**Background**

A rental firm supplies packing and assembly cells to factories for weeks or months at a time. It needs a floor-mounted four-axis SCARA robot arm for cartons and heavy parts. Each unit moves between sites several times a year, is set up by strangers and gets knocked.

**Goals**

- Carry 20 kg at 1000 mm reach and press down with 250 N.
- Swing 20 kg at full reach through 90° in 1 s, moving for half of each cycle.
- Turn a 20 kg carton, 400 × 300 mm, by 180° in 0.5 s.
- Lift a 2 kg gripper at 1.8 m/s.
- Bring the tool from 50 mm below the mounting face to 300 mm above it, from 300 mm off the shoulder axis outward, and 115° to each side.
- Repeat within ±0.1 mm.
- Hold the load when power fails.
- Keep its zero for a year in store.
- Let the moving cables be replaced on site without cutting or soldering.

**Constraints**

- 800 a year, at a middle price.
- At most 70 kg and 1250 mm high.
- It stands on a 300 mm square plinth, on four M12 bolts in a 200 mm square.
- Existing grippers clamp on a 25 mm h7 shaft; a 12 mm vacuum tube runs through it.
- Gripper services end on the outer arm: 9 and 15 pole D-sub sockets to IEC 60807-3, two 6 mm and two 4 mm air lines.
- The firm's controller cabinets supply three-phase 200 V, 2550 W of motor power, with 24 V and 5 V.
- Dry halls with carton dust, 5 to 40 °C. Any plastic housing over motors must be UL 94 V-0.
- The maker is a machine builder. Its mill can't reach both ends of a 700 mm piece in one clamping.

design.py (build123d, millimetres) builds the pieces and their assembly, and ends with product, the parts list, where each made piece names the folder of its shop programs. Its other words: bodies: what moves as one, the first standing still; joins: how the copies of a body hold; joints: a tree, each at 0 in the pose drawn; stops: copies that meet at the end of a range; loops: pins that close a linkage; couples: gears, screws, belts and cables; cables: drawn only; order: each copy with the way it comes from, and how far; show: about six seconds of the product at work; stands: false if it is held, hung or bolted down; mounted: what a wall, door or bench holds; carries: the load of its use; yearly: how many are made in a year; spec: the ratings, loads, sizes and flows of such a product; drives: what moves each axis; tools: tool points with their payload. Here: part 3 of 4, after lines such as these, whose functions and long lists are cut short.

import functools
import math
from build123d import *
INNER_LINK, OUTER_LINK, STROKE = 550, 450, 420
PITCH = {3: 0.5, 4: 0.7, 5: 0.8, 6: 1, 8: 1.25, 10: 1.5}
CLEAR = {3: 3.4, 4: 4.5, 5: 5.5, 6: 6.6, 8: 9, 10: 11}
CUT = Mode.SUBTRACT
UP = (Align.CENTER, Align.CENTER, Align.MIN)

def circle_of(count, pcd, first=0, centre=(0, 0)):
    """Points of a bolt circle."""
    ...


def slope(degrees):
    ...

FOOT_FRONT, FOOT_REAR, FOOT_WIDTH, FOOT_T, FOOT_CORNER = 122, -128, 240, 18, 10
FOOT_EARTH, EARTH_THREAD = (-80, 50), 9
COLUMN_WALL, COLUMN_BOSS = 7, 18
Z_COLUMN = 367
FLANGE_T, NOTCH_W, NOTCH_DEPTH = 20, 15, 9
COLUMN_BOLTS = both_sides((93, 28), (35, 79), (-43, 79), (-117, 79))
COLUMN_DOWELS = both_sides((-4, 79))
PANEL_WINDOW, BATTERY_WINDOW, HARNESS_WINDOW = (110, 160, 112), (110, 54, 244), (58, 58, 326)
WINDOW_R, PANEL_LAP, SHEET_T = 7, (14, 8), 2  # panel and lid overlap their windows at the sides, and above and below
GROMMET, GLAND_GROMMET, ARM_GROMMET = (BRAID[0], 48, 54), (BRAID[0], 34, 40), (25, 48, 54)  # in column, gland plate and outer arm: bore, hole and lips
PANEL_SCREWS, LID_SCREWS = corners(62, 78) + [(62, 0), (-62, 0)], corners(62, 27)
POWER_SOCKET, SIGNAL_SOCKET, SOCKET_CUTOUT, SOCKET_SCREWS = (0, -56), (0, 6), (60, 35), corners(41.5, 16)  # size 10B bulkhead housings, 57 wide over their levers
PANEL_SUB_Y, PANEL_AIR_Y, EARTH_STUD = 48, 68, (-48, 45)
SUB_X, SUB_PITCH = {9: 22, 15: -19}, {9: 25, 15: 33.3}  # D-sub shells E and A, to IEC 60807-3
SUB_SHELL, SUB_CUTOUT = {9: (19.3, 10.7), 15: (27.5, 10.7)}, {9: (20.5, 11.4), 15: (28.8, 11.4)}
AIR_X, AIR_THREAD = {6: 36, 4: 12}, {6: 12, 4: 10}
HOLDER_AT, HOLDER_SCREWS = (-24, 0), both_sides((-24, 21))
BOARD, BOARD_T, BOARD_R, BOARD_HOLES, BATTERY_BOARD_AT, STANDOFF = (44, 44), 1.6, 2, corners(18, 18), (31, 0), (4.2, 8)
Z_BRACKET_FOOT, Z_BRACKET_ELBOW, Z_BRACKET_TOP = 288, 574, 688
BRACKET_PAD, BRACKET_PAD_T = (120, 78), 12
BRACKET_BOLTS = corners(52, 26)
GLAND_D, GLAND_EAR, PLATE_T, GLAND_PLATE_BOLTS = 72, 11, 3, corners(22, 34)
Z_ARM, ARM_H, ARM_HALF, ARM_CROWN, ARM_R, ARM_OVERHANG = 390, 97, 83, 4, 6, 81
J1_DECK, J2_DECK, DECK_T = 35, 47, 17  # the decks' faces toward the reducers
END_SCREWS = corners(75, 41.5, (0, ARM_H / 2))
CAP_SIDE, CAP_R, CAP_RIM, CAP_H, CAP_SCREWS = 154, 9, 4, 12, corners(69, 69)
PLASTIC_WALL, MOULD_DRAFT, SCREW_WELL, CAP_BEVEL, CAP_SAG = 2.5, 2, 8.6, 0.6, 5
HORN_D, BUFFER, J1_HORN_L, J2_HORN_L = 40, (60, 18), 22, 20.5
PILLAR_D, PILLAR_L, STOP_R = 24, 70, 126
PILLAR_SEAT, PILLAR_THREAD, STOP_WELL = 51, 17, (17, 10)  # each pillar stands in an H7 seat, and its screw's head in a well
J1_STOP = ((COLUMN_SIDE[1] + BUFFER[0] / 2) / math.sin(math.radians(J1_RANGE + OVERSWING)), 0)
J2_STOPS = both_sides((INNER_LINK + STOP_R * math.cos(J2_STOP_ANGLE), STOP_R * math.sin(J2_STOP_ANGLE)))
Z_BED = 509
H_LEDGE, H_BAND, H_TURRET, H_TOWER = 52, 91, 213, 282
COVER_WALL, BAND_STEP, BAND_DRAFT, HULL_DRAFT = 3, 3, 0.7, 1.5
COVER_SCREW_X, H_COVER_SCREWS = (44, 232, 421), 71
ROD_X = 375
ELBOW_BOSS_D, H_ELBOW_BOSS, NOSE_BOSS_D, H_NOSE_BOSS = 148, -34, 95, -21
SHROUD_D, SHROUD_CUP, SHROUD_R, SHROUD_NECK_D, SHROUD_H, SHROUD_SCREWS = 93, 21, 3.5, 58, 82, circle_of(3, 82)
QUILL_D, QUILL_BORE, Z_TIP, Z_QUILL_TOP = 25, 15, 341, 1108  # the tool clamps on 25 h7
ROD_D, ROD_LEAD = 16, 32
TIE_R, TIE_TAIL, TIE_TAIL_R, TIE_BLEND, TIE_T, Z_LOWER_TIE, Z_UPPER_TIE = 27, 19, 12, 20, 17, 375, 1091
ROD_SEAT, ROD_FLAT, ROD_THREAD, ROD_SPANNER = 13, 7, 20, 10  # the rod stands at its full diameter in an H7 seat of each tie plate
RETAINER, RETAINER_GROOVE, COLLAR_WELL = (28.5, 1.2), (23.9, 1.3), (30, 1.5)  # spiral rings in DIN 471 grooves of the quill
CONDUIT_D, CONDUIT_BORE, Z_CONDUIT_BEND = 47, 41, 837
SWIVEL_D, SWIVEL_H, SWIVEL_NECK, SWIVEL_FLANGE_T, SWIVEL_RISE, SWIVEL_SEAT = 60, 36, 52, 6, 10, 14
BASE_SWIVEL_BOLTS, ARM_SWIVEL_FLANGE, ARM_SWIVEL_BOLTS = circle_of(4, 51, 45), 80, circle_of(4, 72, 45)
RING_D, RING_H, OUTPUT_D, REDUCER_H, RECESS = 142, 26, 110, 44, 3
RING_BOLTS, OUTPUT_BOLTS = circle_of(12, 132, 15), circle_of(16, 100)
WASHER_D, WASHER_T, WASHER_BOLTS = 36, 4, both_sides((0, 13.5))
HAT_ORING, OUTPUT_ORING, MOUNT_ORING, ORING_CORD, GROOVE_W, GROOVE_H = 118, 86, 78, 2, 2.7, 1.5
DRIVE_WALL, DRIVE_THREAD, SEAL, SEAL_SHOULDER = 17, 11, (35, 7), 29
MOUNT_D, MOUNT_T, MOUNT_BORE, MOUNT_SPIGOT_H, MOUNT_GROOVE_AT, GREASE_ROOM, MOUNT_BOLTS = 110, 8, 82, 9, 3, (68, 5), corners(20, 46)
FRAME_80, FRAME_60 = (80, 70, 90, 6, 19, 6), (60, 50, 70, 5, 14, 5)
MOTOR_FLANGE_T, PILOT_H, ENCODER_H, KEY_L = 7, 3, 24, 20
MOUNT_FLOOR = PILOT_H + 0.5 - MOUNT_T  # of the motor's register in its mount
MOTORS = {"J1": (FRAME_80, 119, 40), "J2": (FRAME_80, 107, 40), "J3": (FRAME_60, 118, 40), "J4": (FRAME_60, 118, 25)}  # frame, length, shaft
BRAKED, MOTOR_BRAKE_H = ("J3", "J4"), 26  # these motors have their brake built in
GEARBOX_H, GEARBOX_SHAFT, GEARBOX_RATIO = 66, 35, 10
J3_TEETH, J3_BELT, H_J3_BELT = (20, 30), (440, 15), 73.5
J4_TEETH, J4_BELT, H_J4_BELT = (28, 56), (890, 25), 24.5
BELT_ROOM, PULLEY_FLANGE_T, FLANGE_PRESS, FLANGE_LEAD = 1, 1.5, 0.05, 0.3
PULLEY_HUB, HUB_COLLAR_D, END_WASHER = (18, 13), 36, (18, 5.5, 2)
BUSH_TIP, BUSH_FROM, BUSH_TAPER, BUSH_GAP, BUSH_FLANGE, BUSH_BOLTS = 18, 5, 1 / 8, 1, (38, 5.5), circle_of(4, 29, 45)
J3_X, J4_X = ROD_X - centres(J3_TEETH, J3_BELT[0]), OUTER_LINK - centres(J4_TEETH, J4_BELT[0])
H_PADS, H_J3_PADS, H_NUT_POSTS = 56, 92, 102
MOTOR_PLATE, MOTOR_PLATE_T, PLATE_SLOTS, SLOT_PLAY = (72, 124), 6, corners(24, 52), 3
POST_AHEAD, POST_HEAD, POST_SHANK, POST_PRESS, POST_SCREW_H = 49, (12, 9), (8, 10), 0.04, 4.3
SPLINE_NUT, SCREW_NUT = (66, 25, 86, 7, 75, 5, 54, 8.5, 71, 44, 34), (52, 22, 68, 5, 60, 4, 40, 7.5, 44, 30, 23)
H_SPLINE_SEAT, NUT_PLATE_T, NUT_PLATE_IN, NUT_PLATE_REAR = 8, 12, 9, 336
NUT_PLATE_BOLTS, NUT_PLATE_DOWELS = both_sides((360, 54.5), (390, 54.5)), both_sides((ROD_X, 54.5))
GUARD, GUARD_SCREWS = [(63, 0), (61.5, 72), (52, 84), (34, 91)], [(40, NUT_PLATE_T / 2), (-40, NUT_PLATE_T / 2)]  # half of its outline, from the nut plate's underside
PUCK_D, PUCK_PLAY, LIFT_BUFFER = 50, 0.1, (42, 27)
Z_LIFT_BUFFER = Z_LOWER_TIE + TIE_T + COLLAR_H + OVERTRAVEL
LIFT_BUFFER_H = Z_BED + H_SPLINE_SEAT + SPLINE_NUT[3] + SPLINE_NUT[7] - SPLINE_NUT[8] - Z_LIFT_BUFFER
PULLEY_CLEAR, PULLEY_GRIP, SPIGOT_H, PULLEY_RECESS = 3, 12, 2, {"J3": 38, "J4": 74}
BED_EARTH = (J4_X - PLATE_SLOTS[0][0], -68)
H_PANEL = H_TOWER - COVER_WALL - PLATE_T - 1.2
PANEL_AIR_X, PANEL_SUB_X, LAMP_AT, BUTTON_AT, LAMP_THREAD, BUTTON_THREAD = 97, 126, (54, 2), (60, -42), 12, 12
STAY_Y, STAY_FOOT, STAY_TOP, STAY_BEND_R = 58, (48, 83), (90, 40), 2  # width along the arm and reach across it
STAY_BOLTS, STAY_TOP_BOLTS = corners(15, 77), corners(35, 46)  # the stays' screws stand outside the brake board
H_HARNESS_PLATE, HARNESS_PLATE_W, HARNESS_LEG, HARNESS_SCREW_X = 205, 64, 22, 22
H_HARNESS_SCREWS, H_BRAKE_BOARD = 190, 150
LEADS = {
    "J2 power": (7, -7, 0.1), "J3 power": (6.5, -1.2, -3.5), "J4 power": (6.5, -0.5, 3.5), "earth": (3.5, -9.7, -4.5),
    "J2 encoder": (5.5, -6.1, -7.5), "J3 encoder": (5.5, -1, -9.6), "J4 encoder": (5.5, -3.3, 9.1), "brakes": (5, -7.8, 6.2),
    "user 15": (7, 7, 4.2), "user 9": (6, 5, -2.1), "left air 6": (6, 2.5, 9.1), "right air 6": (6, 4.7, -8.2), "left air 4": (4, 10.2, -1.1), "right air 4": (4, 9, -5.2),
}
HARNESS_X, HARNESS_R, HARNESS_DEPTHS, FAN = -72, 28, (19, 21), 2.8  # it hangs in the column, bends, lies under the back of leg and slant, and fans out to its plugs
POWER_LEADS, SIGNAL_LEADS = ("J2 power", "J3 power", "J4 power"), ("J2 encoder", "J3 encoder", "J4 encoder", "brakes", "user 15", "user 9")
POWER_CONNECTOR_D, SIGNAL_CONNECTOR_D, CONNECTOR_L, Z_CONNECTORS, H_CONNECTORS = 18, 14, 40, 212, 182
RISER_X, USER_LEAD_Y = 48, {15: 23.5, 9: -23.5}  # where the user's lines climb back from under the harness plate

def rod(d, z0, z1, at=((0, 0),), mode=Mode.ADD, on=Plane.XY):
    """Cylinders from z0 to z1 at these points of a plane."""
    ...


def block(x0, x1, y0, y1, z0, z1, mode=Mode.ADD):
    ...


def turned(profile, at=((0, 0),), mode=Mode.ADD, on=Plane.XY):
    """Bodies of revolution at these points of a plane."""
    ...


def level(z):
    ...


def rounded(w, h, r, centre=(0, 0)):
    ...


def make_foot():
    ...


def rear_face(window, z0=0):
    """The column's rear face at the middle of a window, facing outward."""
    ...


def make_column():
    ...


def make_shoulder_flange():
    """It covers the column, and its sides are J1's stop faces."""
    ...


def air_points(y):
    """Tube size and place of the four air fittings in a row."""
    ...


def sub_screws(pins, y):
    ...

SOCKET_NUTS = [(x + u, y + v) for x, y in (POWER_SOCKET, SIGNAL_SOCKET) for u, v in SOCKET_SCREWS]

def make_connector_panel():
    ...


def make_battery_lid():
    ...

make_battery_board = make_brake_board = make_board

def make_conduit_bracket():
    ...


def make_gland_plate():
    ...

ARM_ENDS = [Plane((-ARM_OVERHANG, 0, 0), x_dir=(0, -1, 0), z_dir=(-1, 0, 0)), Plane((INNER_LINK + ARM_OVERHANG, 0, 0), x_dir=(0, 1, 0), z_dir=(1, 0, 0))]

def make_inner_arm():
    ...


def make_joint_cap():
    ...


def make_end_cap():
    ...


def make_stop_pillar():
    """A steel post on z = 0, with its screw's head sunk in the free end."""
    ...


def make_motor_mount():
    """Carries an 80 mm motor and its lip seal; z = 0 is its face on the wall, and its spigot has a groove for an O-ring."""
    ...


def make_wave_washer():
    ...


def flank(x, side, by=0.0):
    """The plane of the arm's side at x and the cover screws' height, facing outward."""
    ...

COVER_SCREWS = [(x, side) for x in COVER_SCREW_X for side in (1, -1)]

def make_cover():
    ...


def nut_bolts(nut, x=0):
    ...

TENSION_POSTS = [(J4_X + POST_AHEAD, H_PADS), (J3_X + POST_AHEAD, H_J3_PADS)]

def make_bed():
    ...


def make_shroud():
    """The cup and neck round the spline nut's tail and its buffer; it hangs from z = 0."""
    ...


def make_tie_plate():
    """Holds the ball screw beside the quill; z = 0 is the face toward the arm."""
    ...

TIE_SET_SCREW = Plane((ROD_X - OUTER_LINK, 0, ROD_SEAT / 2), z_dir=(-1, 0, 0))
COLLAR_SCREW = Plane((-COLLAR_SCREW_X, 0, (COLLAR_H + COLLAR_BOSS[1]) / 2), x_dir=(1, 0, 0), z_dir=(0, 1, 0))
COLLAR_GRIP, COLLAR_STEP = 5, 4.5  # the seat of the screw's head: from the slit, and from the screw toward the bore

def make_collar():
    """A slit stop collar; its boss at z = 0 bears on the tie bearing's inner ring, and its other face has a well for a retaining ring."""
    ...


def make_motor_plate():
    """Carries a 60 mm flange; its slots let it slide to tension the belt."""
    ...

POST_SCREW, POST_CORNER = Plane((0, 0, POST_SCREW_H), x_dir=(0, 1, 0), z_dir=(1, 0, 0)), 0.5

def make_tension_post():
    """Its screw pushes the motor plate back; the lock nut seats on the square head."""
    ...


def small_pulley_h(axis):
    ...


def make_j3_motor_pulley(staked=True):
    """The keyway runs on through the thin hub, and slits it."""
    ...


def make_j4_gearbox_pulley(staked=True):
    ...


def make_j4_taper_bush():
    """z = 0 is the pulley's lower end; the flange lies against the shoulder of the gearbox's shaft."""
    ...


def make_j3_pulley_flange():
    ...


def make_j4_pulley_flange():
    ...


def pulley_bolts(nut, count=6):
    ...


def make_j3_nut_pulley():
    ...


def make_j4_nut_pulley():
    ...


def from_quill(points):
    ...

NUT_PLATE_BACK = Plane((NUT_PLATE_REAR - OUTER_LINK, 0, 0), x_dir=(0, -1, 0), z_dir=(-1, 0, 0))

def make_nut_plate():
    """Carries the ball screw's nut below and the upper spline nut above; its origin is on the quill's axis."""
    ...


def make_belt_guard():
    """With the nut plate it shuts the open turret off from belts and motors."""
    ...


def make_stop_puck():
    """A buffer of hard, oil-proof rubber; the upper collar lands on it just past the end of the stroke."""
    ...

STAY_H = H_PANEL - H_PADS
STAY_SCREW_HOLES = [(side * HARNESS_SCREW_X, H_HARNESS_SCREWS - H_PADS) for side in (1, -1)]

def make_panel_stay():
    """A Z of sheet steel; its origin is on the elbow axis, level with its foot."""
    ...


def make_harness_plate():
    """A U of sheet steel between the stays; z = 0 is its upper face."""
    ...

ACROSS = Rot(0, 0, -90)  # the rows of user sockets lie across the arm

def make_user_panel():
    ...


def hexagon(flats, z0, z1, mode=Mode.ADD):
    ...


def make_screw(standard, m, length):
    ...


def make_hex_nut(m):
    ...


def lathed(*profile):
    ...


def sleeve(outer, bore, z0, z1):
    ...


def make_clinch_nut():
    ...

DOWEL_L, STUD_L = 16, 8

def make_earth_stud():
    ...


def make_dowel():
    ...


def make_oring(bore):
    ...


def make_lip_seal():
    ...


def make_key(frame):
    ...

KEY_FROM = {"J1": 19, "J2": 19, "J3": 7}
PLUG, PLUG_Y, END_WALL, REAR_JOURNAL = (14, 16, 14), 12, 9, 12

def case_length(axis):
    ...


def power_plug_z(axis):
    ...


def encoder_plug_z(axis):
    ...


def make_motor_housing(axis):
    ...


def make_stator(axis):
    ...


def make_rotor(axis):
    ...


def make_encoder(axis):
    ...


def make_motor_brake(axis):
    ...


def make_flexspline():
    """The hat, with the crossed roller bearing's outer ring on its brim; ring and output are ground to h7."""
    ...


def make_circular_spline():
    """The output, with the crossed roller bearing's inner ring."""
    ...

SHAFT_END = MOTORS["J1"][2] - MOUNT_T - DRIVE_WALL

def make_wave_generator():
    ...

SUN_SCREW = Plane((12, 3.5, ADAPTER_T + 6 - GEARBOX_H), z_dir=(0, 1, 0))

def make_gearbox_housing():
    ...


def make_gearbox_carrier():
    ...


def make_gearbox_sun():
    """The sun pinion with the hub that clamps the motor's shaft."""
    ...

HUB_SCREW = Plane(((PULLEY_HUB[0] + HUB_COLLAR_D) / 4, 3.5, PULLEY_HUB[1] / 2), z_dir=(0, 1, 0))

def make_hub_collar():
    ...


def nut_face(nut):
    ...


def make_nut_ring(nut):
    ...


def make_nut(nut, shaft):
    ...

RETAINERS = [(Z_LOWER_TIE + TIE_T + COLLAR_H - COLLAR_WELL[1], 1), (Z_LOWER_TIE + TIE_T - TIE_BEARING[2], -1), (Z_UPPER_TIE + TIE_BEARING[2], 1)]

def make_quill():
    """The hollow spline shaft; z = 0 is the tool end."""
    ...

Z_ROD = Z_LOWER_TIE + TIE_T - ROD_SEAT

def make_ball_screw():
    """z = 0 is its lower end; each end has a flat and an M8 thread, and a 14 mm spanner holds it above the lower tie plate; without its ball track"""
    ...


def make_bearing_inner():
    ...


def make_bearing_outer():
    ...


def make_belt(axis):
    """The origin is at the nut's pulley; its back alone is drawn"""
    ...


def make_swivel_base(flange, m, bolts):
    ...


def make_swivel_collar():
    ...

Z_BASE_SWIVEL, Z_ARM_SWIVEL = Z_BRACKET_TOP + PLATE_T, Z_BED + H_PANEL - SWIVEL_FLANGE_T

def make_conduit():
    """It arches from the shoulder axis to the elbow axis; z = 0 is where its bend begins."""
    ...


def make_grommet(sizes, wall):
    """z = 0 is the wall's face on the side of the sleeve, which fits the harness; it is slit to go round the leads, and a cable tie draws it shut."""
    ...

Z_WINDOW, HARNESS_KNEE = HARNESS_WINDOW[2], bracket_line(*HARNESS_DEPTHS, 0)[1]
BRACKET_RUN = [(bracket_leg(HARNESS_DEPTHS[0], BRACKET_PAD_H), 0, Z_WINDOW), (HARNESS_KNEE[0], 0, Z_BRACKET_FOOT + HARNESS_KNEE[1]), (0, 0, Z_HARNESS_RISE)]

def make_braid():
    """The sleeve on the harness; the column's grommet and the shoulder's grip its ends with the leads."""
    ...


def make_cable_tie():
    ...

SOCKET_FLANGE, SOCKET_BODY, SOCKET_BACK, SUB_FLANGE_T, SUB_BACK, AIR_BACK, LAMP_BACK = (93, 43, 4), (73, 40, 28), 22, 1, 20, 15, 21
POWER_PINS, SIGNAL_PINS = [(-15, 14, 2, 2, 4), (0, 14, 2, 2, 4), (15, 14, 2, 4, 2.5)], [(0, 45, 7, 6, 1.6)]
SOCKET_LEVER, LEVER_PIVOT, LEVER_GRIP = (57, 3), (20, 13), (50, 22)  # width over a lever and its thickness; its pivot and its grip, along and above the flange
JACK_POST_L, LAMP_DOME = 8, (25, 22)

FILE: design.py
def make_controller_socket(blocks):
    """A size 10B bulkhead housing with its keyed pin insert and its two locking levers, which lie open."""
    w, h, high = SOCKET_BODY
    with BuildPart() as p:
        extrude(rounded(*SOCKET_FLANGE[:2], 5), SOCKET_FLANGE[2])
        extrude(rounded(w, h, 5), high)
        extrude(level(high) * rounded(w - 8, h - 6, 3), -16, mode=CUT)
        extrude(level(-SOCKET_BACK) * rounded(SOCKET_CUTOUT[0] - 3, SOCKET_CUTOUT[1] - 2, 2), SOCKET_BACK)
        for x, width, columns, rows, pin in blocks:
            with Locations((x, 0, high - 16)), GridLocations(width / columns, (h - 14) / rows, columns, rows):
                Cylinder(pin / 2, 10, align=UP)
        across, t = SOCKET_LEVER
        for end in (1, -1):
            pivot, grip = ((end * x, z) for x, z in (LEVER_PIVOT, LEVER_GRIP))
            with BuildSketch(Plane.XZ.offset(across / 2), Plane.XZ.offset(t - across / 2)):
                SlotCenterPoint((Vector(pivot) + Vector(grip)) / 2, grip, 10)
            extrude(amount=-t)
            rod(6, -across / 2, across / 2, [grip], on=Plane.XZ)
            for side in (1, -1):
                rod(6, side * (h / 2 - 1), side * across / 2, [pivot], on=Plane.XZ)
        rod(CLEAR[4], 0, SOCKET_FLANGE[2], SOCKET_SCREWS, CUT)
    return p.part


def make_sub_socket(pins):
    pitch = SUB_PITCH[pins]
    with BuildPart() as p:
        extrude(rounded(pitch + 6, 12.5, 1), SUB_FLANGE_T)
        with BuildSketch() as shell:
            Trapezoid(pitch - 8, 8, 80)
            fillet(shell.vertices(), 2)
        extrude(amount=7)
        extrude(rounded(*SUB_SHELL[pins], 2.5), -SUB_BACK)
        rod(1.1, 7, 2, [(1.385 * (k - (pins - 1) / 2), 1.4 if k % 2 else -1.4) for k in range(pins)], CUT)
        rod(3.2, 0, SUB_FLANGE_T, [(side * pitch / 2, 0) for side in (1, -1)], CUT)
    return p.part


def make_connector(d):
    """Plug and socket, mated, with the ring that locks them."""
    side = [(d - 5, 0), (d - 2, 6), (d - 2, CONNECTOR_L / 2 - 6), (d, CONNECTOR_L / 2 - 5)]
    return lathed((0, 0), *side, *[(w, CONNECTOR_L - z) for w, z in reversed(side)], (0, CONNECTOR_L))


def make_jack_post():
    with BuildPart() as p:
        hexagon(4.75, 0, 5)
        rod(3, 0, -JACK_POST_L)
        rod(2.5, 5, 1, mode=CUT)
    return p.part


def make_air_fitting(tube):
    thread = AIR_THREAD[tube]
    with BuildPart() as p:
        hexagon(thread + 3, 0, 4)
        turned([(0, -AIR_BACK), (thread, -AIR_BACK), (thread, 4), (thread - 1, 4), (thread - 1, 10), (tube + 2, 10), (tube + 2, 12), (thread, 12), (thread, 13.5), (0, 13.5)])
        rod(tube, -AIR_BACK, 14, mode=CUT)
    return p.part


def make_lamp():
    with BuildPart() as p:
        rod(LAMP_THREAD, -LAMP_BACK, 0)
        rod(LAMP_DOME[0], 0, LAMP_DOME[1])
        fillet(p.edges().sort_by(Axis.Z)[-1], 12)
    return p.part


def make_button():
    d = BUTTON_THREAD
    return lathed((0, -LAMP_BACK), (d, -LAMP_BACK), (d, 0), (d + 4, 0), (d + 4, 3), (d + 2, 5), (d - 2, 5), (d - 2, 7), (d - 3, 7.5), (0, 7.5))


CELL_D, CELL_L, CELL_Y, HOLDER, HOLDER_EAR = 14.3, 50.3, 8, (56, 34, 12), 2


def make_cell():
    return lathed((0, 0), (CELL_D - 0.8, 0), (CELL_D, 0.5), (CELL_D, CELL_L - 1.7), (CELL_D - 0.8, CELL_L - 1.2), (5.1, CELL_L - 1.2), (5.1, CELL_L), (0, CELL_L))


def make_cell_holder():
    w, h, high = HOLDER
    axis = HOLDER_EAR + CELL_D / 2
    with BuildPart() as p:
        extrude(rounded(w, h, 2), high)
        extrude(rounded(10, 2 * HOLDER_SCREWS[0][1] + 8, 3), HOLDER_EAR)
        rod(CELL_D, -CELL_L / 2, CELL_L / 2, [(side * CELL_Y, axis) for side in (1, -1)], CUT, Plane.YZ)
        for side in (1, -1):
            block(-CELL_L / 2, CELL_L / 2, side * CELL_Y - CELL_D / 2, side * CELL_Y + CELL_D / 2, axis, high, CUT)
        rod(CLEAR[3], 0, HOLDER_EAR, [(0, y) for _, y in HOLDER_SCREWS], CUT)
    return p.part


LUG_T, LUG_REACH = 0.8, 16


def make_earth_lug():
    with BuildPart() as p:
        rod(8, 0, LUG_T)
        block(-2.5, 2.5, 0, -LUG_REACH, 0, LUG_T)
        block(-2.5, 2.5, -8, -LUG_REACH, 0, 5)
        rod(4.3, 0, LUG_T, mode=CUT)
    return p.part


# ======== Where things stand. The arm points to -y, straight out, with the quill at the top of its stroke.
BASE, FLIP = Rot(0, 0, -90), Rot(180, 0, 0)
ARM, BED, QUILL = BASE * Pos(0, 0, Z_ARM), BASE * Pos(INNER_LINK, 0, Z_BED), BASE * Pos(INNER_LINK + OUTER_LINK, 0)
NOSE, ROD = BED * Pos(OUTER_LINK, 0), QUILL * Pos(ROD_X - OUTER_LINK, 0)
COLUMN_TOP, BRACKET_TOP = BASE * Pos(0, 0, Z_COLUMN), BASE * Pos(0, 0, Z_BRACKET_TOP)
PANEL, LID, PAD = (BASE * rear_face(window).location for window in (PANEL_WINDOW, BATTERY_WINDOW, HARNESS_WINDOW))
USER = BED * Pos(0, 0, H_PANEL)
HATS = [COLUMN_TOP * Pos(0, 0, FLANGE_T - RECESS), BED * Pos(0, 0, H_ELBOW_BOSS + RECESS) * FLIP]
J3_PLATE, J4_PLATE = BED * Pos(J3_X, 0, H_J3_PADS), BED * Pos(J4_X, 0, H_PADS)
GEARBOX = J4_PLATE * Pos(0, 0, MOTOR_PLATE_T) * FLIP
MOUNTS = [hat * Pos(0, 0, -DRIVE_WALL) for hat in HATS]
MOTOR = {"J1": MOUNTS[0] * Pos(0, 0, -MOUNT_T), "J2": MOUNTS[1] * Pos(0, 0, -MOUNT_T), "J3": J3_PLATE * Pos(0, 0, MOTOR_PLATE_T) * FLIP * Rot(0, 0, 90), "J4": GEARBOX * Pos(0, 0, -GEARBOX_H) * Rot(0, 0, -135)}
SMALL_PULLEY = {"J3": BED * Pos(J3_X, 0, H_J3_BELT + J3_BELT[1] + BELT_ROOM + PULLEY_FLANGE_T) * FLIP * Rot(0, 0, 90), "J4": BED * Pos(J4_X, 0, H_J4_BELT - BELT_ROOM - PULLEY_FLANGE_T)}
PULLEY_FLANGES = {axis: [at * Pos(0, 0, PULLEY_FLANGE_T) * FLIP, at * Pos(0, 0, small_pulley_h(axis) - PULLEY_FLANGE_T)] for axis, at in SMALL_PULLEY.items()}
NUT_PLATE = NOSE * Pos(0, 0, H_NUT_POSTS)
SPLINE_SEATS, SCREW_SEAT = [NOSE * Pos(0, 0, H_SPLINE_SEAT), NUT_PLATE * Pos(0, 0, NUT_PLATE_T)], BED * Pos(ROD_X, 0, H_NUT_POSTS) * FLIP
J4_PULLEY, PUCK = (place * Pos(0, 0, nut_face(SPLINE_NUT)) for place in SPLINE_SEATS)
J3_PULLEY = SCREW_SEAT * Pos(0, 0, nut_face(SCREW_NUT))
TIES = [QUILL * Pos(0, 0, Z_LOWER_TIE + TIE_T) * FLIP, QUILL * Pos(0, 0, Z_UPPER_TIE)]
COLLARS = [tie * FLIP for tie in TIES]
STAYS = [BED * Pos(0, 0, H_PADS) * Rot(0, 0, turn) for turn in (0, 180)]
CAPS = [ARM * Pos(0, 0, ARM_H), ARM * Pos(INNER_LINK, 0) * FLIP]
END_CAPS = [ARM * end.location for end in ARM_ENDS]
PILLARS = [ARM * Pos(*at, ARM_H - PILLAR_SEAT) for at in J2_STOPS]
POSTS = [BED * Pos(x, 0, h) for x, h in TENSION_POSTS]
SWIVELS = [BASE * Pos(0, 0, Z_BASE_SWIVEL), BASE * Pos(INNER_LINK, 0, Z_ARM_SWIVEL)]
SHROUD = NOSE * Pos(0, 0, H_NOSE_BOSS)
LID_INSIDE = LID * Pos(0, 0, SHEET_T) * FLIP
STAY_INSIDE = BED * Plane((0, STAY_Y, H_BRAKE_BOARD), x_dir=(1, 0, 0), z_dir=(0, 1, 0)).location
BOARD_SHEETS = [LID_INSIDE * Pos(*BATTERY_BOARD_AT), STAY_INSIDE]
BATTERY_BOARD, BRAKE_BOARD = (place * Pos(0, 0, STANDOFF[1]) for place in BOARD_SHEETS)
CELL_HOLDER = LID_INSIDE * Pos(*HOLDER_AT, SHEET_T)
# The two faces that carry user sockets: place, row of D-subs, row of air fittings, thickness
USER_FACES = [(PANEL * Pos(0, 0, SHEET_T), PANEL_SUB_Y, PANEL_AIR_Y, SHEET_T), (USER * Pos(0, 0, PLATE_T) * ACROSS, PANEL_SUB_X, PANEL_AIR_X, PLATE_T)]
SOCKETS = [PANEL * Pos(*at, SHEET_T) for at in (POWER_SOCKET, SIGNAL_SOCKET)]
EARTHS = [PANEL * Pos(*EARTH_STUD) * Rot(0, 180, 0), BASE * Pos(*FOOT_EARTH, FOOT_T), BED * Pos(*BED_EARTH, H_PADS) * Rot(0, 0, -90)]
GUARD_FACE = NUT_PLATE * NUT_PLATE_BACK.location
GRIPS = [PAD * Pos(0, 0, -COLUMN_WALL) * FLIP, BED * Pos(0, 0, H_HARNESS_PLATE), BRACKET_TOP * FLIP]
BUFFERS = [ARM * Pos(*J1_STOP, -J1_HORN_L), BED * Pos(STOP_R, 0, -J2_HORN_L)]
HUB_COLLAR, HUB_WASHER = SMALL_PULLEY["J3"] * Pos(0, 0, small_pulley_h("J3")), MOTOR["J3"] * Pos(0, 0, MOTORS["J3"][2])

def fanned(name):
    """Where a lead hangs in the column."""
    _, u, v = LEADS[name]
    return HARNESS_X - FAN * u, FAN * v


def spots(frame, points, z=0, turn=Location()):
    return [frame * Pos(x, y, z) * turn for x, y in points]


def over(frames, points, z=0, turn=Location()):
    return [place for frame in frames for place in spots(frame, points, z, turn)]


CAP, BUTTON, HEX, SET, CENTRE = "ISO4762", "ISO7380", "ISO4017", "ISO4026", [(0, 0)]
MOTOR_BOLTS_80, MOTOR_BOLTS_60 = circle_of(4, FRAME_80[2], 45), circle_of(4, FRAME_60[2], 45)
# Screws by their use: standard, thread, length, places. All but those of covers and panels are high-tensile, and go in with medium threadlocker unless a nut locks them.
SCREWS = {
    "Foot screw": (CAP, 8, 25, spots(BASE, COLUMN_BOLTS, NOTCH_DEPTH, FLIP)),
    "Column screw": (CAP, 8, 25, spots(COLUMN_TOP, COLUMN_BOLTS, FLANGE_T - NOTCH_DEPTH)),
    "Motor screw": (CAP, 6, 14, over([MOTOR["J1"], MOTOR["J2"]], MOTOR_BOLTS_80, -MOTOR_FLANGE_T, FLIP)),
    "Mount screw": (CAP, 5, 16, over(MOUNTS, MOUNT_BOLTS, -MOUNT_T, FLIP)),
    "Ring screw": (CAP, 5, 35, over(HATS, RING_BOLTS, RING_H)),
    "Output screw": (CAP, 5, 25, over(HATS, OUTPUT_BOLTS, REDUCER_H + DECK_T - RECESS)),
    "Washer screw": (CAP, 4, 12, over(HATS, WASHER_BOLTS, SHAFT_END + WASHER_T)),
    "Shaft screw": (CAP, 6, 16, over(HATS, CENTRE, SHAFT_END + WASHER_T)),
    "Panel screw": (BUTTON, 4, 8, spots(PANEL, PANEL_SCREWS, SHEET_T) + spots(LID, LID_SCREWS, SHEET_T)),
    "Socket screw": (CAP, 4, 8, over(SOCKETS, SOCKET_SCREWS, SOCKET_FLANGE[2])),
    "Earth screw": (CAP, 4, 8, over(EARTHS[1:], CENTRE, LUG_T)),
    "Holder screw": (BUTTON, 3, 8, spots(LID, HOLDER_SCREWS, SHEET_T)),
    "Board screw": (CAP, 3, 8, over([BATTERY_BOARD, BRAKE_BOARD], BOARD_HOLES, BOARD_T)),
    "Bracket screw": (CAP, 6, 20, spots(PAD, BRACKET_BOLTS, BRACKET_PAD_T)),
    "Gland plate screw": (BUTTON, 4, 8, spots(BRACKET_TOP, GLAND_PLATE_BOLTS, PLATE_T)),
    "Base swivel screw": (CAP, 3, 8, spots(BRACKET_TOP, BASE_SWIVEL_BOLTS, 0, FLIP)),
    "Pillar screw": (CAP, 10, 75, over(PILLARS, CENTRE, PILLAR_L - STOP_WELL[1])),
    "Cap screw": (BUTTON, 4, 8, over(CAPS, CAP_SCREWS, PLASTIC_WALL)),
    "End cap screw": (CAP, 4, 8, over(END_CAPS, END_SCREWS, PLASTIC_WALL)),
    "Spline nut screw": (CAP, 5, 16, over(SPLINE_SEATS, nut_bolts(SPLINE_NUT), SPLINE_NUT[3])),
    "Screw nut screw": (CAP, 4, 12, spots(SCREW_SEAT, nut_bolts(SCREW_NUT), SCREW_NUT[3])),
    "J4 pulley screw": (CAP, 5, 20, spots(J4_PULLEY, pulley_bolts(SPLINE_NUT), PULLEY_GRIP)),
    "J3 pulley screw": (CAP, 4, 20, spots(J3_PULLEY, pulley_bolts(SCREW_NUT), PULLEY_GRIP)),
    "Nut plate screw": (CAP, 6, 25, spots(BED, NUT_PLATE_BOLTS, H_NUT_POSTS + NUT_PLATE_T)),
    "Flange screw": (CAP, 5, 12, over([MOTOR["J3"], GEARBOX], MOTOR_BOLTS_60, -MOTOR_FLANGE_T, FLIP)),
    "J4 motor screw": (CAP, 5, 16, spots(MOTOR["J4"], MOTOR_BOLTS_60, -MOTOR_FLANGE_T, FLIP)),
    "Sun screw": (CAP, 5, 14, [GEARBOX * SUN_SCREW.location]),
    "Motor plate screw": (CAP, 5, 16, over([J3_PLATE, J4_PLATE], PLATE_SLOTS, MOTOR_PLATE_T)),
    "Tension screw": (HEX, 4, 25, [post * POST_SCREW.location * Pos(0, 0, MOTOR_PLATE[0] / 2 - POST_AHEAD + 25) for post in POSTS]),
    "J3 hub screw": (CAP, 5, 14, [HUB_COLLAR * HUB_SCREW.location]),
    "J3 end screw": (CAP, 5, 12, spots(HUB_WASHER, CENTRE, END_WASHER[2])),
    "J4 bush screw": (CAP, 4, 35, spots(SMALL_PULLEY["J4"], BUSH_BOLTS, 0, FLIP)),
    "Collar screw": (CAP, 5, 14, [collar * COLLAR_SCREW.location * Pos(0, 0, COLLAR_GRIP) for collar in COLLARS]),
    "Rod screw": (BUTTON, 8, 20, over(TIES, from_quill([(ROD_X, 0)]), TIE_T)),
    "Rod set screw": (SET, 4, 12, [tie * TIE_SET_SCREW.location * Pos(0, 0, ROD_FLAT + 12) for tie in TIES]),
    "Guard screw": (CAP, 4, 10, spots(GUARD_FACE, GUARD_SCREWS, SHEET_T)),
    "Shroud screw": (CAP, 4, 10, spots(SHROUD, SHROUD_SCREWS, -PLASTIC_WALL, FLIP)),
    "Stay screw": (CAP, 5, 10, spots(BED, STAY_BOLTS, H_PADS + SHEET_T)),
    "Harness screw": (BUTTON, 4, 6, [stay * Plane((x, STAY_Y + SHEET_T, z), z_dir=(0, 1, 0)).location for stay in STAYS for x, z in STAY_SCREW_HOLES]),
    "User panel screw": (BUTTON, 4, 8, spots(USER, ARM_SWIVEL_BOLTS + STAY_TOP_BOLTS, PLATE_T)),
    "Cover screw": (BUTTON, 4, 10, [BED * flank(x, side, (H_COVER_SCREWS - H_LEDGE) * slope(BAND_DRAFT)).location for x, side in COVER_SCREWS]),
}
DOWELS = [place for frame, points, z in ((BASE, COLUMN_DOWELS, FOOT_T), (BASE, COLUMN_DOWELS, Z_COLUMN), (BED, NUT_PLATE_DOWELS, H_NUT_POSTS)) for place in spots(frame, points, z - DOWEL_L / 2)]
AIR = {tube: [face * Pos(*at) for face, _, y, _ in USER_FACES for size, at in air_points(y) if size == tube] for tube in AIR_X}
AIR_NUTS = {tube: [face * Pos(*at, -t) * FLIP for face, _, y, t in USER_FACES for size, at in air_points(y) if size == tube] for tube in AIR_X}
JACK_POSTS = [place for face, y, _, _ in USER_FACES for pins in SUB_X for place in spots(face, sub_screws(pins, y), SUB_FLANGE_T)]
JACK_NUTS = [place for face, y, _, t in USER_FACES for pins in SUB_X for place in spots(face, sub_screws(pins, y), -t, FLIP * Rot(0, 0, 30))]
CLINCH_NUTS = spots(PANEL, SOCKET_NUTS, 0, FLIP) + over(STAYS, STAY_TOP_BOLTS[::2], STAY_H - SHEET_T, FLIP) + [stay * Plane((x, STAY_Y - SHEET_T, z), z_dir=(0, -1, 0)).location for stay in STAYS for x, z in STAY_SCREW_HOLES]


def copies(piece, places):
    return [place * piece for place in places]


def screws(name):
    *size, places = SCREWS[name]
    return copies(make_screw(*size), places)


if __name__ == "__main__":
    assembly = Compound(children=[
        BASE * make_foot(),  # Foot-1
        BASE * Pos(0, 0, FOOT_T) * make_column(),  # Column-1
        COLUMN_TOP * make_shoulder_flange(),  # Shoulder flange-1
        PANEL * make_connector_panel(),  # Connector panel-1
        LID * make_battery_lid(),  # Battery lid-1
        BATTERY_BOARD * make_battery_board(),  # Battery board-1
        BASE * Pos(0, 0, Z_BRACKET_FOOT) * make_conduit_bracket(),  # Conduit bracket-1
        BRACKET_TOP * make_gland_plate(),  # Gland plate-1
        ARM * make_inner_arm(),  # Inner arm-1
        *copies(make_joint_cap(), CAPS),  # Joint cap
        *copies(make_end_cap(), END_CAPS),  # End cap
        *copies(make_stop_pillar(), PILLARS),  # Stop pillar
        *copies(make_motor_mount(), MOUNTS),  # Motor mount
        *copies(make_wave_washer(), over(HATS, CENTRE, SHAFT_END)),  # Wave generator washer
        BED * make_bed(),  # Bed-1
        BED * make_cover(),  # Cover-1
        SHROUD * make_shroud(),  # Shroud-1
        *copies(make_motor_plate(), [J3_PLATE, J4_PLATE]),  # Motor plate
        *copies(make_tension_post(), POSTS),  # Tension post
        SMALL_PULLEY["J3"] * make_j3_motor_pulley(),  # J3 motor pulley-1
        SMALL_PULLEY["J4"] * make_j4_gearbox_pulley(),  # J4 gearbox pulley-1
        *copies(make_j3_pulley_flange(), PULLEY_FLANGES["J3"]),  # J3 pulley flange
        *copies(make_j4_pulley_flange(), PULLEY_FLANGES["J4"]),  # J4 pulley flange
        SMALL_PULLEY["J4"] * make_j4_taper_bush(),  # J4 taper bush-1
        J3_PULLEY * make_j3_nut_pulley(),  # J3 nut pulley-1
        J4_PULLEY * make_j4_nut_pulley(),  # J4 nut pulley-1
        NUT_PLATE * make_nut_plate(),  # Nut plate-1
        GUARD_FACE * make_belt_guard(),  # Belt guard-1
        PUCK * make_stop_puck(),  # Stop puck-1
        *copies(make_tie_plate(), TIES),  # Tie plate
        *copies(make_collar(), COLLARS),  # Stop collar
        *copies(make_panel_stay(), STAYS),  # Panel stay
        BED * Pos(0, 0, H_HARNESS_PLATE) * make_harness_plate(),  # Harness plate-1
        USER * make_user_panel(),  # User panel-1
        BRAKE_BOARD * make_brake_board(),  # Brake board-1
        MOTOR["J1"] * make_motor_housing("J1"),  # J1 motor housing-1
        MOTOR["J1"] * make_stator("J1"),  # J1 stator-1
        MOTOR["J1"] * make_rotor("J1"),  # J1 rotor-1
        MOTOR["J1"] * make_encoder("J1"),  # J1 encoder-1
        MOTOR["J2"] * make_motor_housing("J2"),  # J2 motor housing-1
        MOTOR["J2"] * make_stator("J2"),  # J2 stator-1
        MOTOR["J2"] * make_rotor("J2"),  # J2 rotor-1
        MOTOR["J2"] * make_encoder("J2"),  # J2 encoder-1
        MOTOR["J3"] * make_motor_housing("J3"),  # J3 motor housing-1
        MOTOR["J3"] * make_stator("J3"),  # J3 stator-1
        MOTOR["J3"] * make_rotor("J3"),  # J3 rotor-1
        MOTOR["J3"] * make_motor_brake("J3"),  # J3 brake-1
        MOTOR["J3"] * make_encoder("J3"),  # J3 encoder-1
        MOTOR["J4"] * make_motor_housing("J4"),  # J4 motor housing-1
        MOTOR["J4"] * make_stator("J4"),  # J4 stator-1
        MOTOR["J4"] * make_rotor("J4"),  # J4 rotor-1
        MOTOR["J4"] * make_motor_brake("J4"),  # J4 brake-1
        MOTOR["J4"] * make_encoder("J4"),  # J4 encoder-1
        HATS[0] * make_flexspline(),  # J1 flexspline-1
        HATS[0] * make_circular_spline(),  # J1 circular spline-1
        HATS[0] * make_wave_generator(),  # J1 wave generator-1
        HATS[1] * make_flexspline(),  # J2 flexspline-1
        HATS[1] * make_circular_spline(),  # J2 circular spline-1
        HATS[1] * make_wave_generator(),  # J2 wave generator-1
        *copies(make_oring(HAT_ORING), over(HATS, CENTRE, GROOVE_H / 2)),  # Hat O-ring
        *copies(make_oring(OUTPUT_ORING), over(HATS, CENTRE, REDUCER_H - GROOVE_H / 2)),  # Output O-ring
        *copies(make_oring(MOUNT_ORING), over(MOUNTS, CENTRE, MOUNT_GROOVE_AT + GROOVE_W / 2)),  # Mount O-ring
        *copies(make_lip_seal(), over(MOUNTS, CENTRE, MOUNT_FLOOR)),  # Lip seal
        *copies(make_key(FRAME_80), [MOTOR[axis] * Pos(0, 0, KEY_FROM[axis]) for axis in ("J1", "J2")]),  # Wave generator key
        MOTOR["J3"] * Pos(0, 0, KEY_FROM["J3"]) * make_key(FRAME_60),  # Pulley key-1
        HUB_COLLAR * make_hub_collar(),  # J3 hub collar-1
        HUB_WASHER * sleeve(*END_WASHER[:2], 0, END_WASHER[2]),  # J3 end washer-1
        GEARBOX * make_gearbox_housing(),  # Gearbox housing-1
        GEARBOX * make_gearbox_carrier(),  # Gearbox carrier-1
        GEARBOX * make_gearbox_sun(),  # Gearbox sun-1
        BED * Pos(ROD_X, 0, H_J3_BELT) * make_belt("J3"),  # J3 belt-1
        NOSE * Pos(0, 0, H_J4_BELT) * make_belt("J4"),  # J4 belt-1
        *copies(make_nut_ring(SPLINE_NUT), SPLINE_SEATS),  # Spline nut ring
        *copies(make_nut(SPLINE_NUT, QUILL_D), SPLINE_SEATS),  # Spline nut
        QUILL * Pos(0, 0, Z_TIP) * make_quill(),  # Quill-1
        SCREW_SEAT * make_nut_ring(SCREW_NUT),  # Screw nut ring-1
        SCREW_SEAT * make_nut(SCREW_NUT, ROD_D),  # Screw nut-1
        ROD * Pos(0, 0, Z_ROD) * make_ball_screw(),  # Ball screw-1
        *copies(make_bearing_inner(), TIES),  # Tie bearing inner ring
        *copies(make_bearing_outer(), TIES),  # Tie bearing outer ring
        *copies(sleeve(BUFFER[0], HORN_D, 0, BUFFER[1]), BUFFERS),  # Stop buffer
        QUILL * Pos(0, 0, Z_LIFT_BUFFER) * sleeve(*LIFT_BUFFER, 0, LIFT_BUFFER_H),  # Lift buffer-1
        *copies(sleeve(RETAINER[0], RETAINER_GROOVE[0], 0, RETAINER[1]), [QUILL * Pos(0, 0, min(z, z + side * RETAINER[1])) for z, side in RETAINERS]),  # Retaining ring
        SWIVELS[0] * make_swivel_base(SWIVEL_D, 3, BASE_SWIVEL_BOLTS),  # Base swivel-1
        SWIVELS[0] * make_swivel_collar(),  # Base swivel collar-1
        SWIVELS[1] * make_swivel_base(ARM_SWIVEL_FLANGE, 4, ARM_SWIVEL_BOLTS),  # Arm swivel-1
        SWIVELS[1] * make_swivel_collar(),  # Arm swivel collar-1
        BASE * Pos(0, 0, Z_CONDUIT_BEND) * make_conduit(),  # Conduit-1
        GRIPS[0] * make_grommet(GROMMET, COLUMN_WALL),  # Column grommet-1
        GRIPS[1] * make_grommet(ARM_GROMMET, SHEET_T),  # Arm grommet-1
        GRIPS[2] * make_grommet(GLAND_GROMMET, PLATE_T),  # Shoulder grommet-1
        BASE * make_braid(),  # Harness sleeve-1
        *copies(make_cable_tie(), GRIPS),  # Cable tie
        *copies(make_connector(POWER_CONNECTOR_D), spots(BASE, map(fanned, POWER_LEADS), Z_CONNECTORS)),  # Power connector
        *copies(make_connector(SIGNAL_CONNECTOR_D), spots(BASE, map(fanned, SIGNAL_LEADS), Z_CONNECTORS) + spots(BED, [(RISER_X, y) for y in USER_LEAD_Y.values()], H_CONNECTORS)),  # Signal connector
        SOCKETS[0] * make_controller_socket(POWER_PINS),  # Power socket-1
        SOCKETS[1] * make_controller_socket(SIGNAL_PINS),  # Signal socket-1
        *copies(make_sub_socket(9), [face * Pos(SUB_X[9], y) for face, y, _, _ in USER_FACES]),  # User socket 9
        *copies(make_sub_socket(15), [face * Pos(SUB_X[15], y) for face, y, _, _ in USER_FACES]),  # User socket 15
        *copies(make_jack_post(), JACK_POSTS),  # Jack post
        *copies(make_hex_nut(3), JACK_NUTS),  # Jack post nut
        *copies(make_air_fitting(6), AIR[6]),  # Air fitting 6
        *copies(make_air_fitting(4), AIR[4]),  # Air fitting 4
        *copies(make_hex_nut(AIR_THREAD[6]), AIR_NUTS[6]),  # Air nut 6
        *copies(make_hex_nut(AIR_THREAD[4]), AIR_NUTS[4]),  # Air nut 4
        USER * Pos(*LAMP_AT, PLATE_T) * make_lamp(),  # Status lamp-1
        USER * Pos(*LAMP_AT) * FLIP * make_hex_nut(LAMP_THREAD),  # Lamp nut-1
        USER * Pos(*BUTTON_AT, PLATE_T) * make_button(),  # Brake release button-1
        USER * Pos(*BUTTON_AT) * FLIP * make_hex_nut(BUTTON_THREAD),  # Button nut-1
        CELL_HOLDER * make_cell_holder(),  # Cell holder-1
        *copies(make_cell(), [CELL_HOLDER * Pos(-CELL_L / 2, side * CELL_Y, HOLDER_EAR + CELL_D / 2) * Rot(0, 90, 0) for side in (1, -1)]),  # Encoder cell
        *copies(make_hex_nut(3), spots(LID_INSIDE, HOLDER_SCREWS, SHEET_T + HOLDER_EAR)),  # Holder nut
        *copies(make_earth_lug(), EARTHS),  # Earth lug
        EARTHS[0] * Pos(0, 0, -SHEET_T) * make_earth_stud(),  # Earth stud-1
        EARTHS[0] * Pos(0, 0, LUG_T) * make_hex_nut(4),  # Earth nut-1
        *copies(make_hex_nut(4), [post * POST_SCREW.location * Pos(0, 0, POST_HEAD[0] / 2) for post in POSTS]),  # Tension lock nut
        *copies(make_clinch_nut(), CLINCH_NUTS),  # Clinch nut
        *copies(sleeve(STANDOFF[0], 3, 0, STANDOFF[1]), over(BOARD_SHEETS, BOARD_HOLES)),  # Standoff
        *copies(make_dowel(), DOWELS),  # Dowel
        *screws("Foot screw"),  # Foot screw
        *screws("Column screw"),  # Column screw
        *screws("Motor screw"),  # Motor screw
        *screws("Mount screw"),  # Mount screw
        *screws("Ring screw"),  # Ring screw
        *screws("Output screw"),  # Output screw
        *screws("Washer screw"),  # Washer screw
        *screws("Shaft screw"),  # Shaft screw
        *screws("Panel screw"),  # Panel screw
        *screws("Socket screw"),  # Socket screw
        *screws("Earth screw"),  # Earth screw
        *screws("Holder screw"),  # Holder screw
        *screws("Board screw"),  # Board screw
        *screws("Bracket screw"),  # Bracket screw
        *screws("Gland plate screw"),  # Gland plate screw
        *screws("Base swivel screw"),  # Base swivel screw
        *screws("Pillar screw"),  # Pillar screw
        *screws("Cap screw"),  # Cap screw
        *screws("End cap screw"),  # End cap screw
        *screws("Spline nut screw"),  # Spline nut screw
        *screws("Screw nut screw"),  # Screw nut screw
        *screws("J4 pulley screw"),  # J4 pulley screw
        *screws("J3 pulley screw"),  # J3 pulley screw
        *screws("Nut plate screw"),  # Nut plate screw
        *screws("Flange screw"),  # Flange screw
        *screws("J4 motor screw"),  # J4 motor screw
        *screws("Sun screw"),  # Sun screw
        *screws("Motor plate screw"),  # Motor plate screw
        *screws("Tension screw"),  # Tension screw
        *screws("J3 hub screw"),  # J3 hub screw
        *screws("J3 end screw"),  # J3 end screw
        *screws("J4 bush screw"),  # J4 bush screw
        *screws("Collar screw"),  # Collar screw
        *screws("Rod screw"),  # Rod screw
        *screws("Rod set screw"),  # Rod set screw
        *screws("Guard screw"),  # Guard screw
        *screws("Shroud screw"),  # Shroud screw
        *screws("Stay screw"),  # Stay screw
        *screws("Harness screw"),  # Harness screw
        *screws("User panel screw"),  # User panel screw
        *screws("Cover screw"),  # Cover screw
    ])


# ======== Cables
def point(frame, x=0, y=0, z=0):
    return (frame * Pos(x, y, z)).position


def way(frame, x=0, y=0, z=1):
    return [round(v, 4) for v in point(frame, x, y, z) - frame.position]


def bent(line, r):
    """Points and directions along a line of points whose corners are bent to a radius."""
    line = [Vector(p) for p in line]
    out = [(line[0], (line[1] - line[0]).normalized())]
    for a, b, c in zip(line, line[1:], line[2:]):
        u, v = (b - a).normalized(), (c - b).normalized()
        half = math.radians(u.get_angle(v)) / 2
        start, end = b - u * r * math.tan(half), b + v * r * math.tan(half)
        assert (start - out[-1][0]).dot(u) > -0.01, f"no room for the bend at {b}"
        out += [(start, u)] * ((start - out[-1][0]).length > 1)
        out += [(b + (v - u).normalized() * r * (1 / math.cos(half) - 1), (u + v).normalized())] * (half > 0.4) + [(end, v)]
    assert (line[-1] - out[-1][0]).dot(out[-1][1]) > -0.01, f"no room for the bend before {line[-1]}"
    return out + [(line[-1], out[-1][1])] * ((line[-1] - out[-1][0]).length > 0.5)


def laid(body, frame, stations):
    return [[body, [round(v, 2) for v in point(frame, *p)], way(frame, *t)] for p, t in stations]


def local(frame, p):
    return tuple((frame.inverse() * Pos(p)).position)


def cable(d, finish, body, frame, line):
    return {"d": d, "finish": finish, "through": laid(body, frame, bent(line, 3 * d + 1))}


Z_FAN, H_FAN = Z_WINDOW - HARNESS_R - 3, Z_ARM_SWIVEL - Z_BED - 1
IN_BRACKET = bent([(HARNESS_X, 0, Z_FAN), (HARNESS_X, 0, Z_WINDOW), *BRACKET_RUN, (0, 0, Z_BASE_SWIVEL + SWIVEL_RISE + 4)], HARNESS_R)
IN_CONDUIT = [(Vector(INNER_LINK / 2 * (1 - math.cos(t)), 0, Z_CONDUIT_BEND + INNER_LINK / 2 * math.sin(t)), Vector(math.sin(t), 0, math.cos(t))) for t in (math.radians(a) for a in range(0, 181, 15))]


# The connector panel comes out 80 once its user lines and air tubes are unplugged behind the battery lid
SERVICE_LOOP = 0.42  # its tails swing forward by this share of their height
EARTH_LOOP_X = 20  # the foot's earth lead runs forward to here and back, so that it is the last to come taut


def harness(name, finish, pin, in_arm):
    """One lead of the harness: from the back of the connector panel, through its connector if it has one, up the bracket, over the conduit, and on from the elbow's swivel."""
    (d, u, v), (x, y) = LEADS[name], fanned(name)

    def beside(stations):
        return [(p + Vector(-t.Z, 0, t.X) * u + Vector(0, v, 0), t) for p, t in stations]

    top, r = Z_CONNECTORS + CONNECTOR_L, 3 * d + 1
    fan = [(x, y, top), (x, y, top + 8), (HARNESS_X - u, v, Z_FAN - 8), (HARNESS_X - u, v, Z_FAN)]
    if name in POWER_LEADS + SIGNAL_LEADS:
        tail = [cable(d, finish, "base", BASE, [pin, (x + SERVICE_LOOP * (Z_CONNECTORS - pin[2]), *pin[1:]), (x, y, Z_CONNECTORS - 12), (x, y, Z_CONNECTORS)])]
    else:
        tail, fan = [], [pin, (x + SERVICE_LOOP / 4 * (top - pin[2]), *pin[1:]), (x, y, top - 12), *fan[1:]]
    through = laid("base", BASE, bent(fan, r)[:-1] + beside(IN_BRACKET)) + laid("conduit", BASE, beside(IN_CONDUIT)) + laid("outer arm", BED, bent([(u, v, H_FAN), (u, v, in_arm[0][2]), *in_arm], r))
    return [*tail, {"d": d, "finish": finish, "through": through}]


def socket_back(at, depth, u=0, v=0):
    return local(BASE, point(PANEL, at[0] + u, at[1] + v, SHEET_T - depth))


def power_pin(y, v=0):
    return socket_back(POWER_SOCKET, SOCKET_BACK, -y, v)


def signal_pin(y, v=0):
    return socket_back(SIGNAL_SOCKET, SOCKET_BACK, -y, v)


def plug_end(axis, encoder, toward_shaft, frame=BED):
    z = (encoder_plug_z if encoder else power_plug_z)(axis) + PLUG[2] / 2 * (1 if toward_shaft else -1)
    return local(frame, point(MOTOR[axis], (MOTORS[axis][0][0] + PLUG[0]) / 2, PLUG_Y if encoder else -PLUG_Y, z))


def u_turn(h, end):
    """Across at the height h, and on into a plug or fitting that lies above or below."""
    return [(*end[:2], h), end]


def round_j4(h, low, end):
    """Forward beside the roll motor, and up into a plug of the lift motor."""
    return [(70, -46, h), (end[0] - 40, -46, low), *u_turn(low, end)]

def air_line(name, tube, side, h):
    """Through the arm's grommet with the rest, and in a loop back up to its fitting."""
    y, fitting = side * AIR_X[tube], H_PANEL + PLATE_T - AIR_BACK
    under = fitting - 3 * tube - 1
    return harness(name, "blue plastic", socket_back((-y, PANEL_AIR_Y), AIR_BACK), [(RISER_X, y, h), (RISER_X, y, under), *u_turn(under, (PANEL_AIR_X, y, fitting))])


def user_line(pins, h):
    """Through the arm's grommet, and in a loop back up to the connector on its socket's tail."""
    name, y = f"user {pins}", USER_LEAD_Y[pins]
    d = LEADS[name][0]
    under = H_PANEL + PLATE_T - SUB_BACK + d / 2
    tail = cable(d, "grey plastic", "outer arm", BED, [(RISER_X, y, H_CONNECTORS + CONNECTOR_L), (RISER_X, y, under), (PANEL_SUB_X - SUB_SHELL[pins][1] / 2, y, under)])
    return [*harness(name, "grey plastic", socket_back((SUB_X[pins], PANEL_SUB_Y), SUB_BACK), u_turn(h, (RISER_X, y, H_CONNECTORS))), tail]


# Plugs on the two boards: the middle of each one's mouth, at the edge that it faces, in the board's coordinates
BRAKE_BOARD_PLUGS = {"controller": (22, 0), "lamp": (6, -22), "button": (-6, -22), "J3 brake": (6, 22), "J4 brake": (-6, 22)}
BATTERY_BOARD_PLUGS = {"cell 1": (-22, 6), "cell 2": (-22, -6), "encoders": (0, 22)}
PLUG_MOUTH_H = BOARD_T + 3


def brake_plug(name):
    return local(BED, point(BRAKE_BOARD, *BRAKE_BOARD_PLUGS[name], PLUG_MOUTH_H))


def battery_plug(name):
    return local(BASE, point(BATTERY_BOARD, *BATTERY_BOARD_PLUGS[name], PLUG_MOUTH_H))


def from_panel(at, name, h):
    """From the lamp or the button, round the front of the stay and down into the brake board."""
    x, y, z = brake_plug(name)
    return cable(3, "black plastic", "outer arm", BED, [(*at, H_PANEL + PLATE_T - LAMP_BACK), (*at, h), (at[0] + 8, y, h), (x, y, h - 10), (x, y, z)])


def from_j1(d, finish, encoder, pin):
    x, y, z = plug_end("J1", encoder, False, BASE)
    return cable(d, finish, "base", BASE, [(x, y, z), (x, y, pin[2]), (-40, *pin[1:]), pin])


POWER, SIGNAL, EARTH, BOARD_Y = "orange plastic", "green plastic", "yellow plastic", STAY_Y + STANDOFF[1] + PLUG_MOUTH_H
J3_BRAKE_LEAD, J4_BRAKE_LEAD = (local(BED, point(MOTOR[axis], *side, -case_length(axis) - MOTOR_BRAKE_H / 2)) for axis, side in zip(BRAKED, ((-FRAME_60[0] / 2, 0), (0, FRAME_60[0] / 2))))
CELL_LEADS = [local(BASE, point(CELL_HOLDER, HOLDER[0] / 2, y, STANDOFF[1] - SHEET_T + PLUG_MOUTH_H)) for _, y in list(BATTERY_BOARD_PLUGS.values())[:2]]
BATTERY_PIN = signal_pin(-25, 13)
PANEL_LEAD, FOOT_LEAD, BED_LEAD = (local(frame, point(lug, 0, -LUG_REACH, 2.5)) for frame, lug in zip((BASE, BASE, BED), EARTHS))

# Supply rails, all fused in the controller's cabinet, through the two sockets on the connector panel:
#   motor power, 3 x 200 V from one servo drive an axis: J1 6.9 A (24 A peak), J2 4.9 A (17 A), J3 and J4 2.4 A (9 A) each; orange 4 x 1.5 or 4 x 0.75 mm2 with earth, power socket to the motor's plug
#     J1 and J2 have the socket's 40 A pins, J3 and J4 its 16 A pins; the in-line connectors of J2, J3 and J4 bear 20 A
#   encoders, 5 V 0.2 A each, with their serial line: green cables, signal socket to the encoder's plug
#   encoder back-up, 3.6 V 0.1 mA: two cells, the battery board with a diode for each and a 100 ohm limiter, and its lead to the encoders' battery pins at the signal socket
#   brakes, lamp and release button, 24 V 1 A: black cable to the brake board, and from there a lead each to the brakes in the J3 and J4 motors (0.3 A each), the lamp and the button
#   user lines, 9 and 15 cores, and four air tubes, from the connector panel to the user panel
#   earth, 2.5 mm2 from the power socket to a lug each on the panel, the foot and the bed; the inner arm holds no lead, and is bolted bare to both reducers
# The stop button is the cabinet's: it cuts the drives' torque and the brake outputs, and both spring brakes close.
CABLES = [
    from_j1(8, POWER, False, power_pin(-20, -10)),
    from_j1(5.5, SIGNAL, True, signal_pin(24, -10)),
    *harness("J2 power", POWER, power_pin(0, -8), u_turn(124, plug_end("J2", False, False))),
    *harness("J2 encoder", SIGNAL, signal_pin(-25, -8), u_turn(122, plug_end("J2", True, False))),
    *harness("J3 power", POWER, power_pin(-10, 8), round_j4(138, 120, plug_end("J3", False, True))),
    *harness("J3 encoder", SIGNAL, signal_pin(-22, 6), round_j4(148, 148, plug_end("J3", True, True))),
    *harness("J4 power", POWER, power_pin(8, 8), u_turn(138, plug_end("J4", False, True))),
    *harness("J4 encoder", SIGNAL, signal_pin(24, 8), u_turn(148, plug_end("J4", True, True))),
    *harness("brakes", "black plastic", signal_pin(17, -4), [(56, 44, 128), (56, BOARD_Y, H_BRAKE_BOARD), brake_plug("controller")]),
    *user_line(15, 159), *user_line(9, 159),
    *air_line("left air 6", 6, 1, 174), *air_line("right air 6", 6, -1, 174), *air_line("left air 4", 4, 1, 184), *air_line("right air 4", 4, -1, 184),
    from_panel(LAMP_AT, "lamp", 224), from_panel(BUTTON_AT, "button", 230),
    cable(3, "black plastic", "outer arm", BED, [J3_BRAKE_LEAD, (J3_X, STAY_Y, J3_BRAKE_LEAD[2]), (J3_X, STAY_Y, 114), (J4_X, BOARD_Y, 114), *u_turn(114, brake_plug("J3 brake"))]),
    cable(3, "black plastic", "outer arm", BED, [J4_BRAKE_LEAD, (J4_BRAKE_LEAD[0] + 14, J4_BRAKE_LEAD[1] + 14, J4_BRAKE_LEAD[2]), (J4_BRAKE_LEAD[0] + 14, STAY_Y, 108), (J4_X, BOARD_Y, 108), *u_turn(108, brake_plug("J4 brake"))]),
    *[cable(2, "red plastic", "base", BASE, [lead, battery_plug(name)]) for lead, name in zip(CELL_LEADS, BATTERY_BOARD_PLUGS)],
    cable(3, "red plastic", "base", BASE, [battery_plug("encoders"), (*battery_plug("encoders")[:2], 204), (-90, -50, 190), (-20, -50, 160), *[(x, -50, BATTERY_PIN[2]) for x in (-20, -70)], (-90, *BATTERY_PIN[1:]), BATTERY_PIN]),
    cable(3.5, EARTH, "base", BASE, [PANEL_LEAD, (*PANEL_LEAD[:2], 105), (-88, 40, 95), (-88, *power_pin(22, 8)[1:]), power_pin(22, 8)]),
    cable(3.5, EARTH, "base", BASE, [FOOT_LEAD, (FOOT_LEAD[0], 20, FOOT_LEAD[2]), (EARTH_LOOP_X, 20, FOOT_LEAD[2]), (EARTH_LOOP_X, *power_pin(20, -8)[1:]), power_pin(20, -8)]),
    *harness("earth", EARTH, power_pin(-20, 0), [(58, BED_LEAD[1], 108), (58, *BED_LEAD[1:]), BED_LEAD]),
]


# ======== The product
def all_of(name, first=1, last=None):
    return [f"{name}-{k}" for k in range(first, (last or len(SCREWS[name][3])) + 1)]


def one(*names):
    return [f"{name}-1" for name in names]


def thread(male, d, at, z0, z1, pitch=None, on=Plane.XY):
    return [{"male": male, "d": d, "pitch": pitch or PITCH[d], "from": list(point(on.location, x, y, z0)), "to": list(point(on.location, x, y, z1))} for x, y in at]


def made(material, finish, **more):
    return {"material": material, "finish": finish, **more}


def bought(name, finish, material, grams, threads=()):
    return {"bought": name, "finish": finish, "material": material, "grams": grams, **({"threads": list(threads)} if threads else {})}


WHITE, WHITE_PLASTIC, GREY = "#e4e6e2 paint", "#e4e6e2 plastic", "#8e9092 paint"
ALU, ALU_BAR, STEEL, SHEET = "aluminium", "aluminium 6061-T6", "steel", "steel DC01"
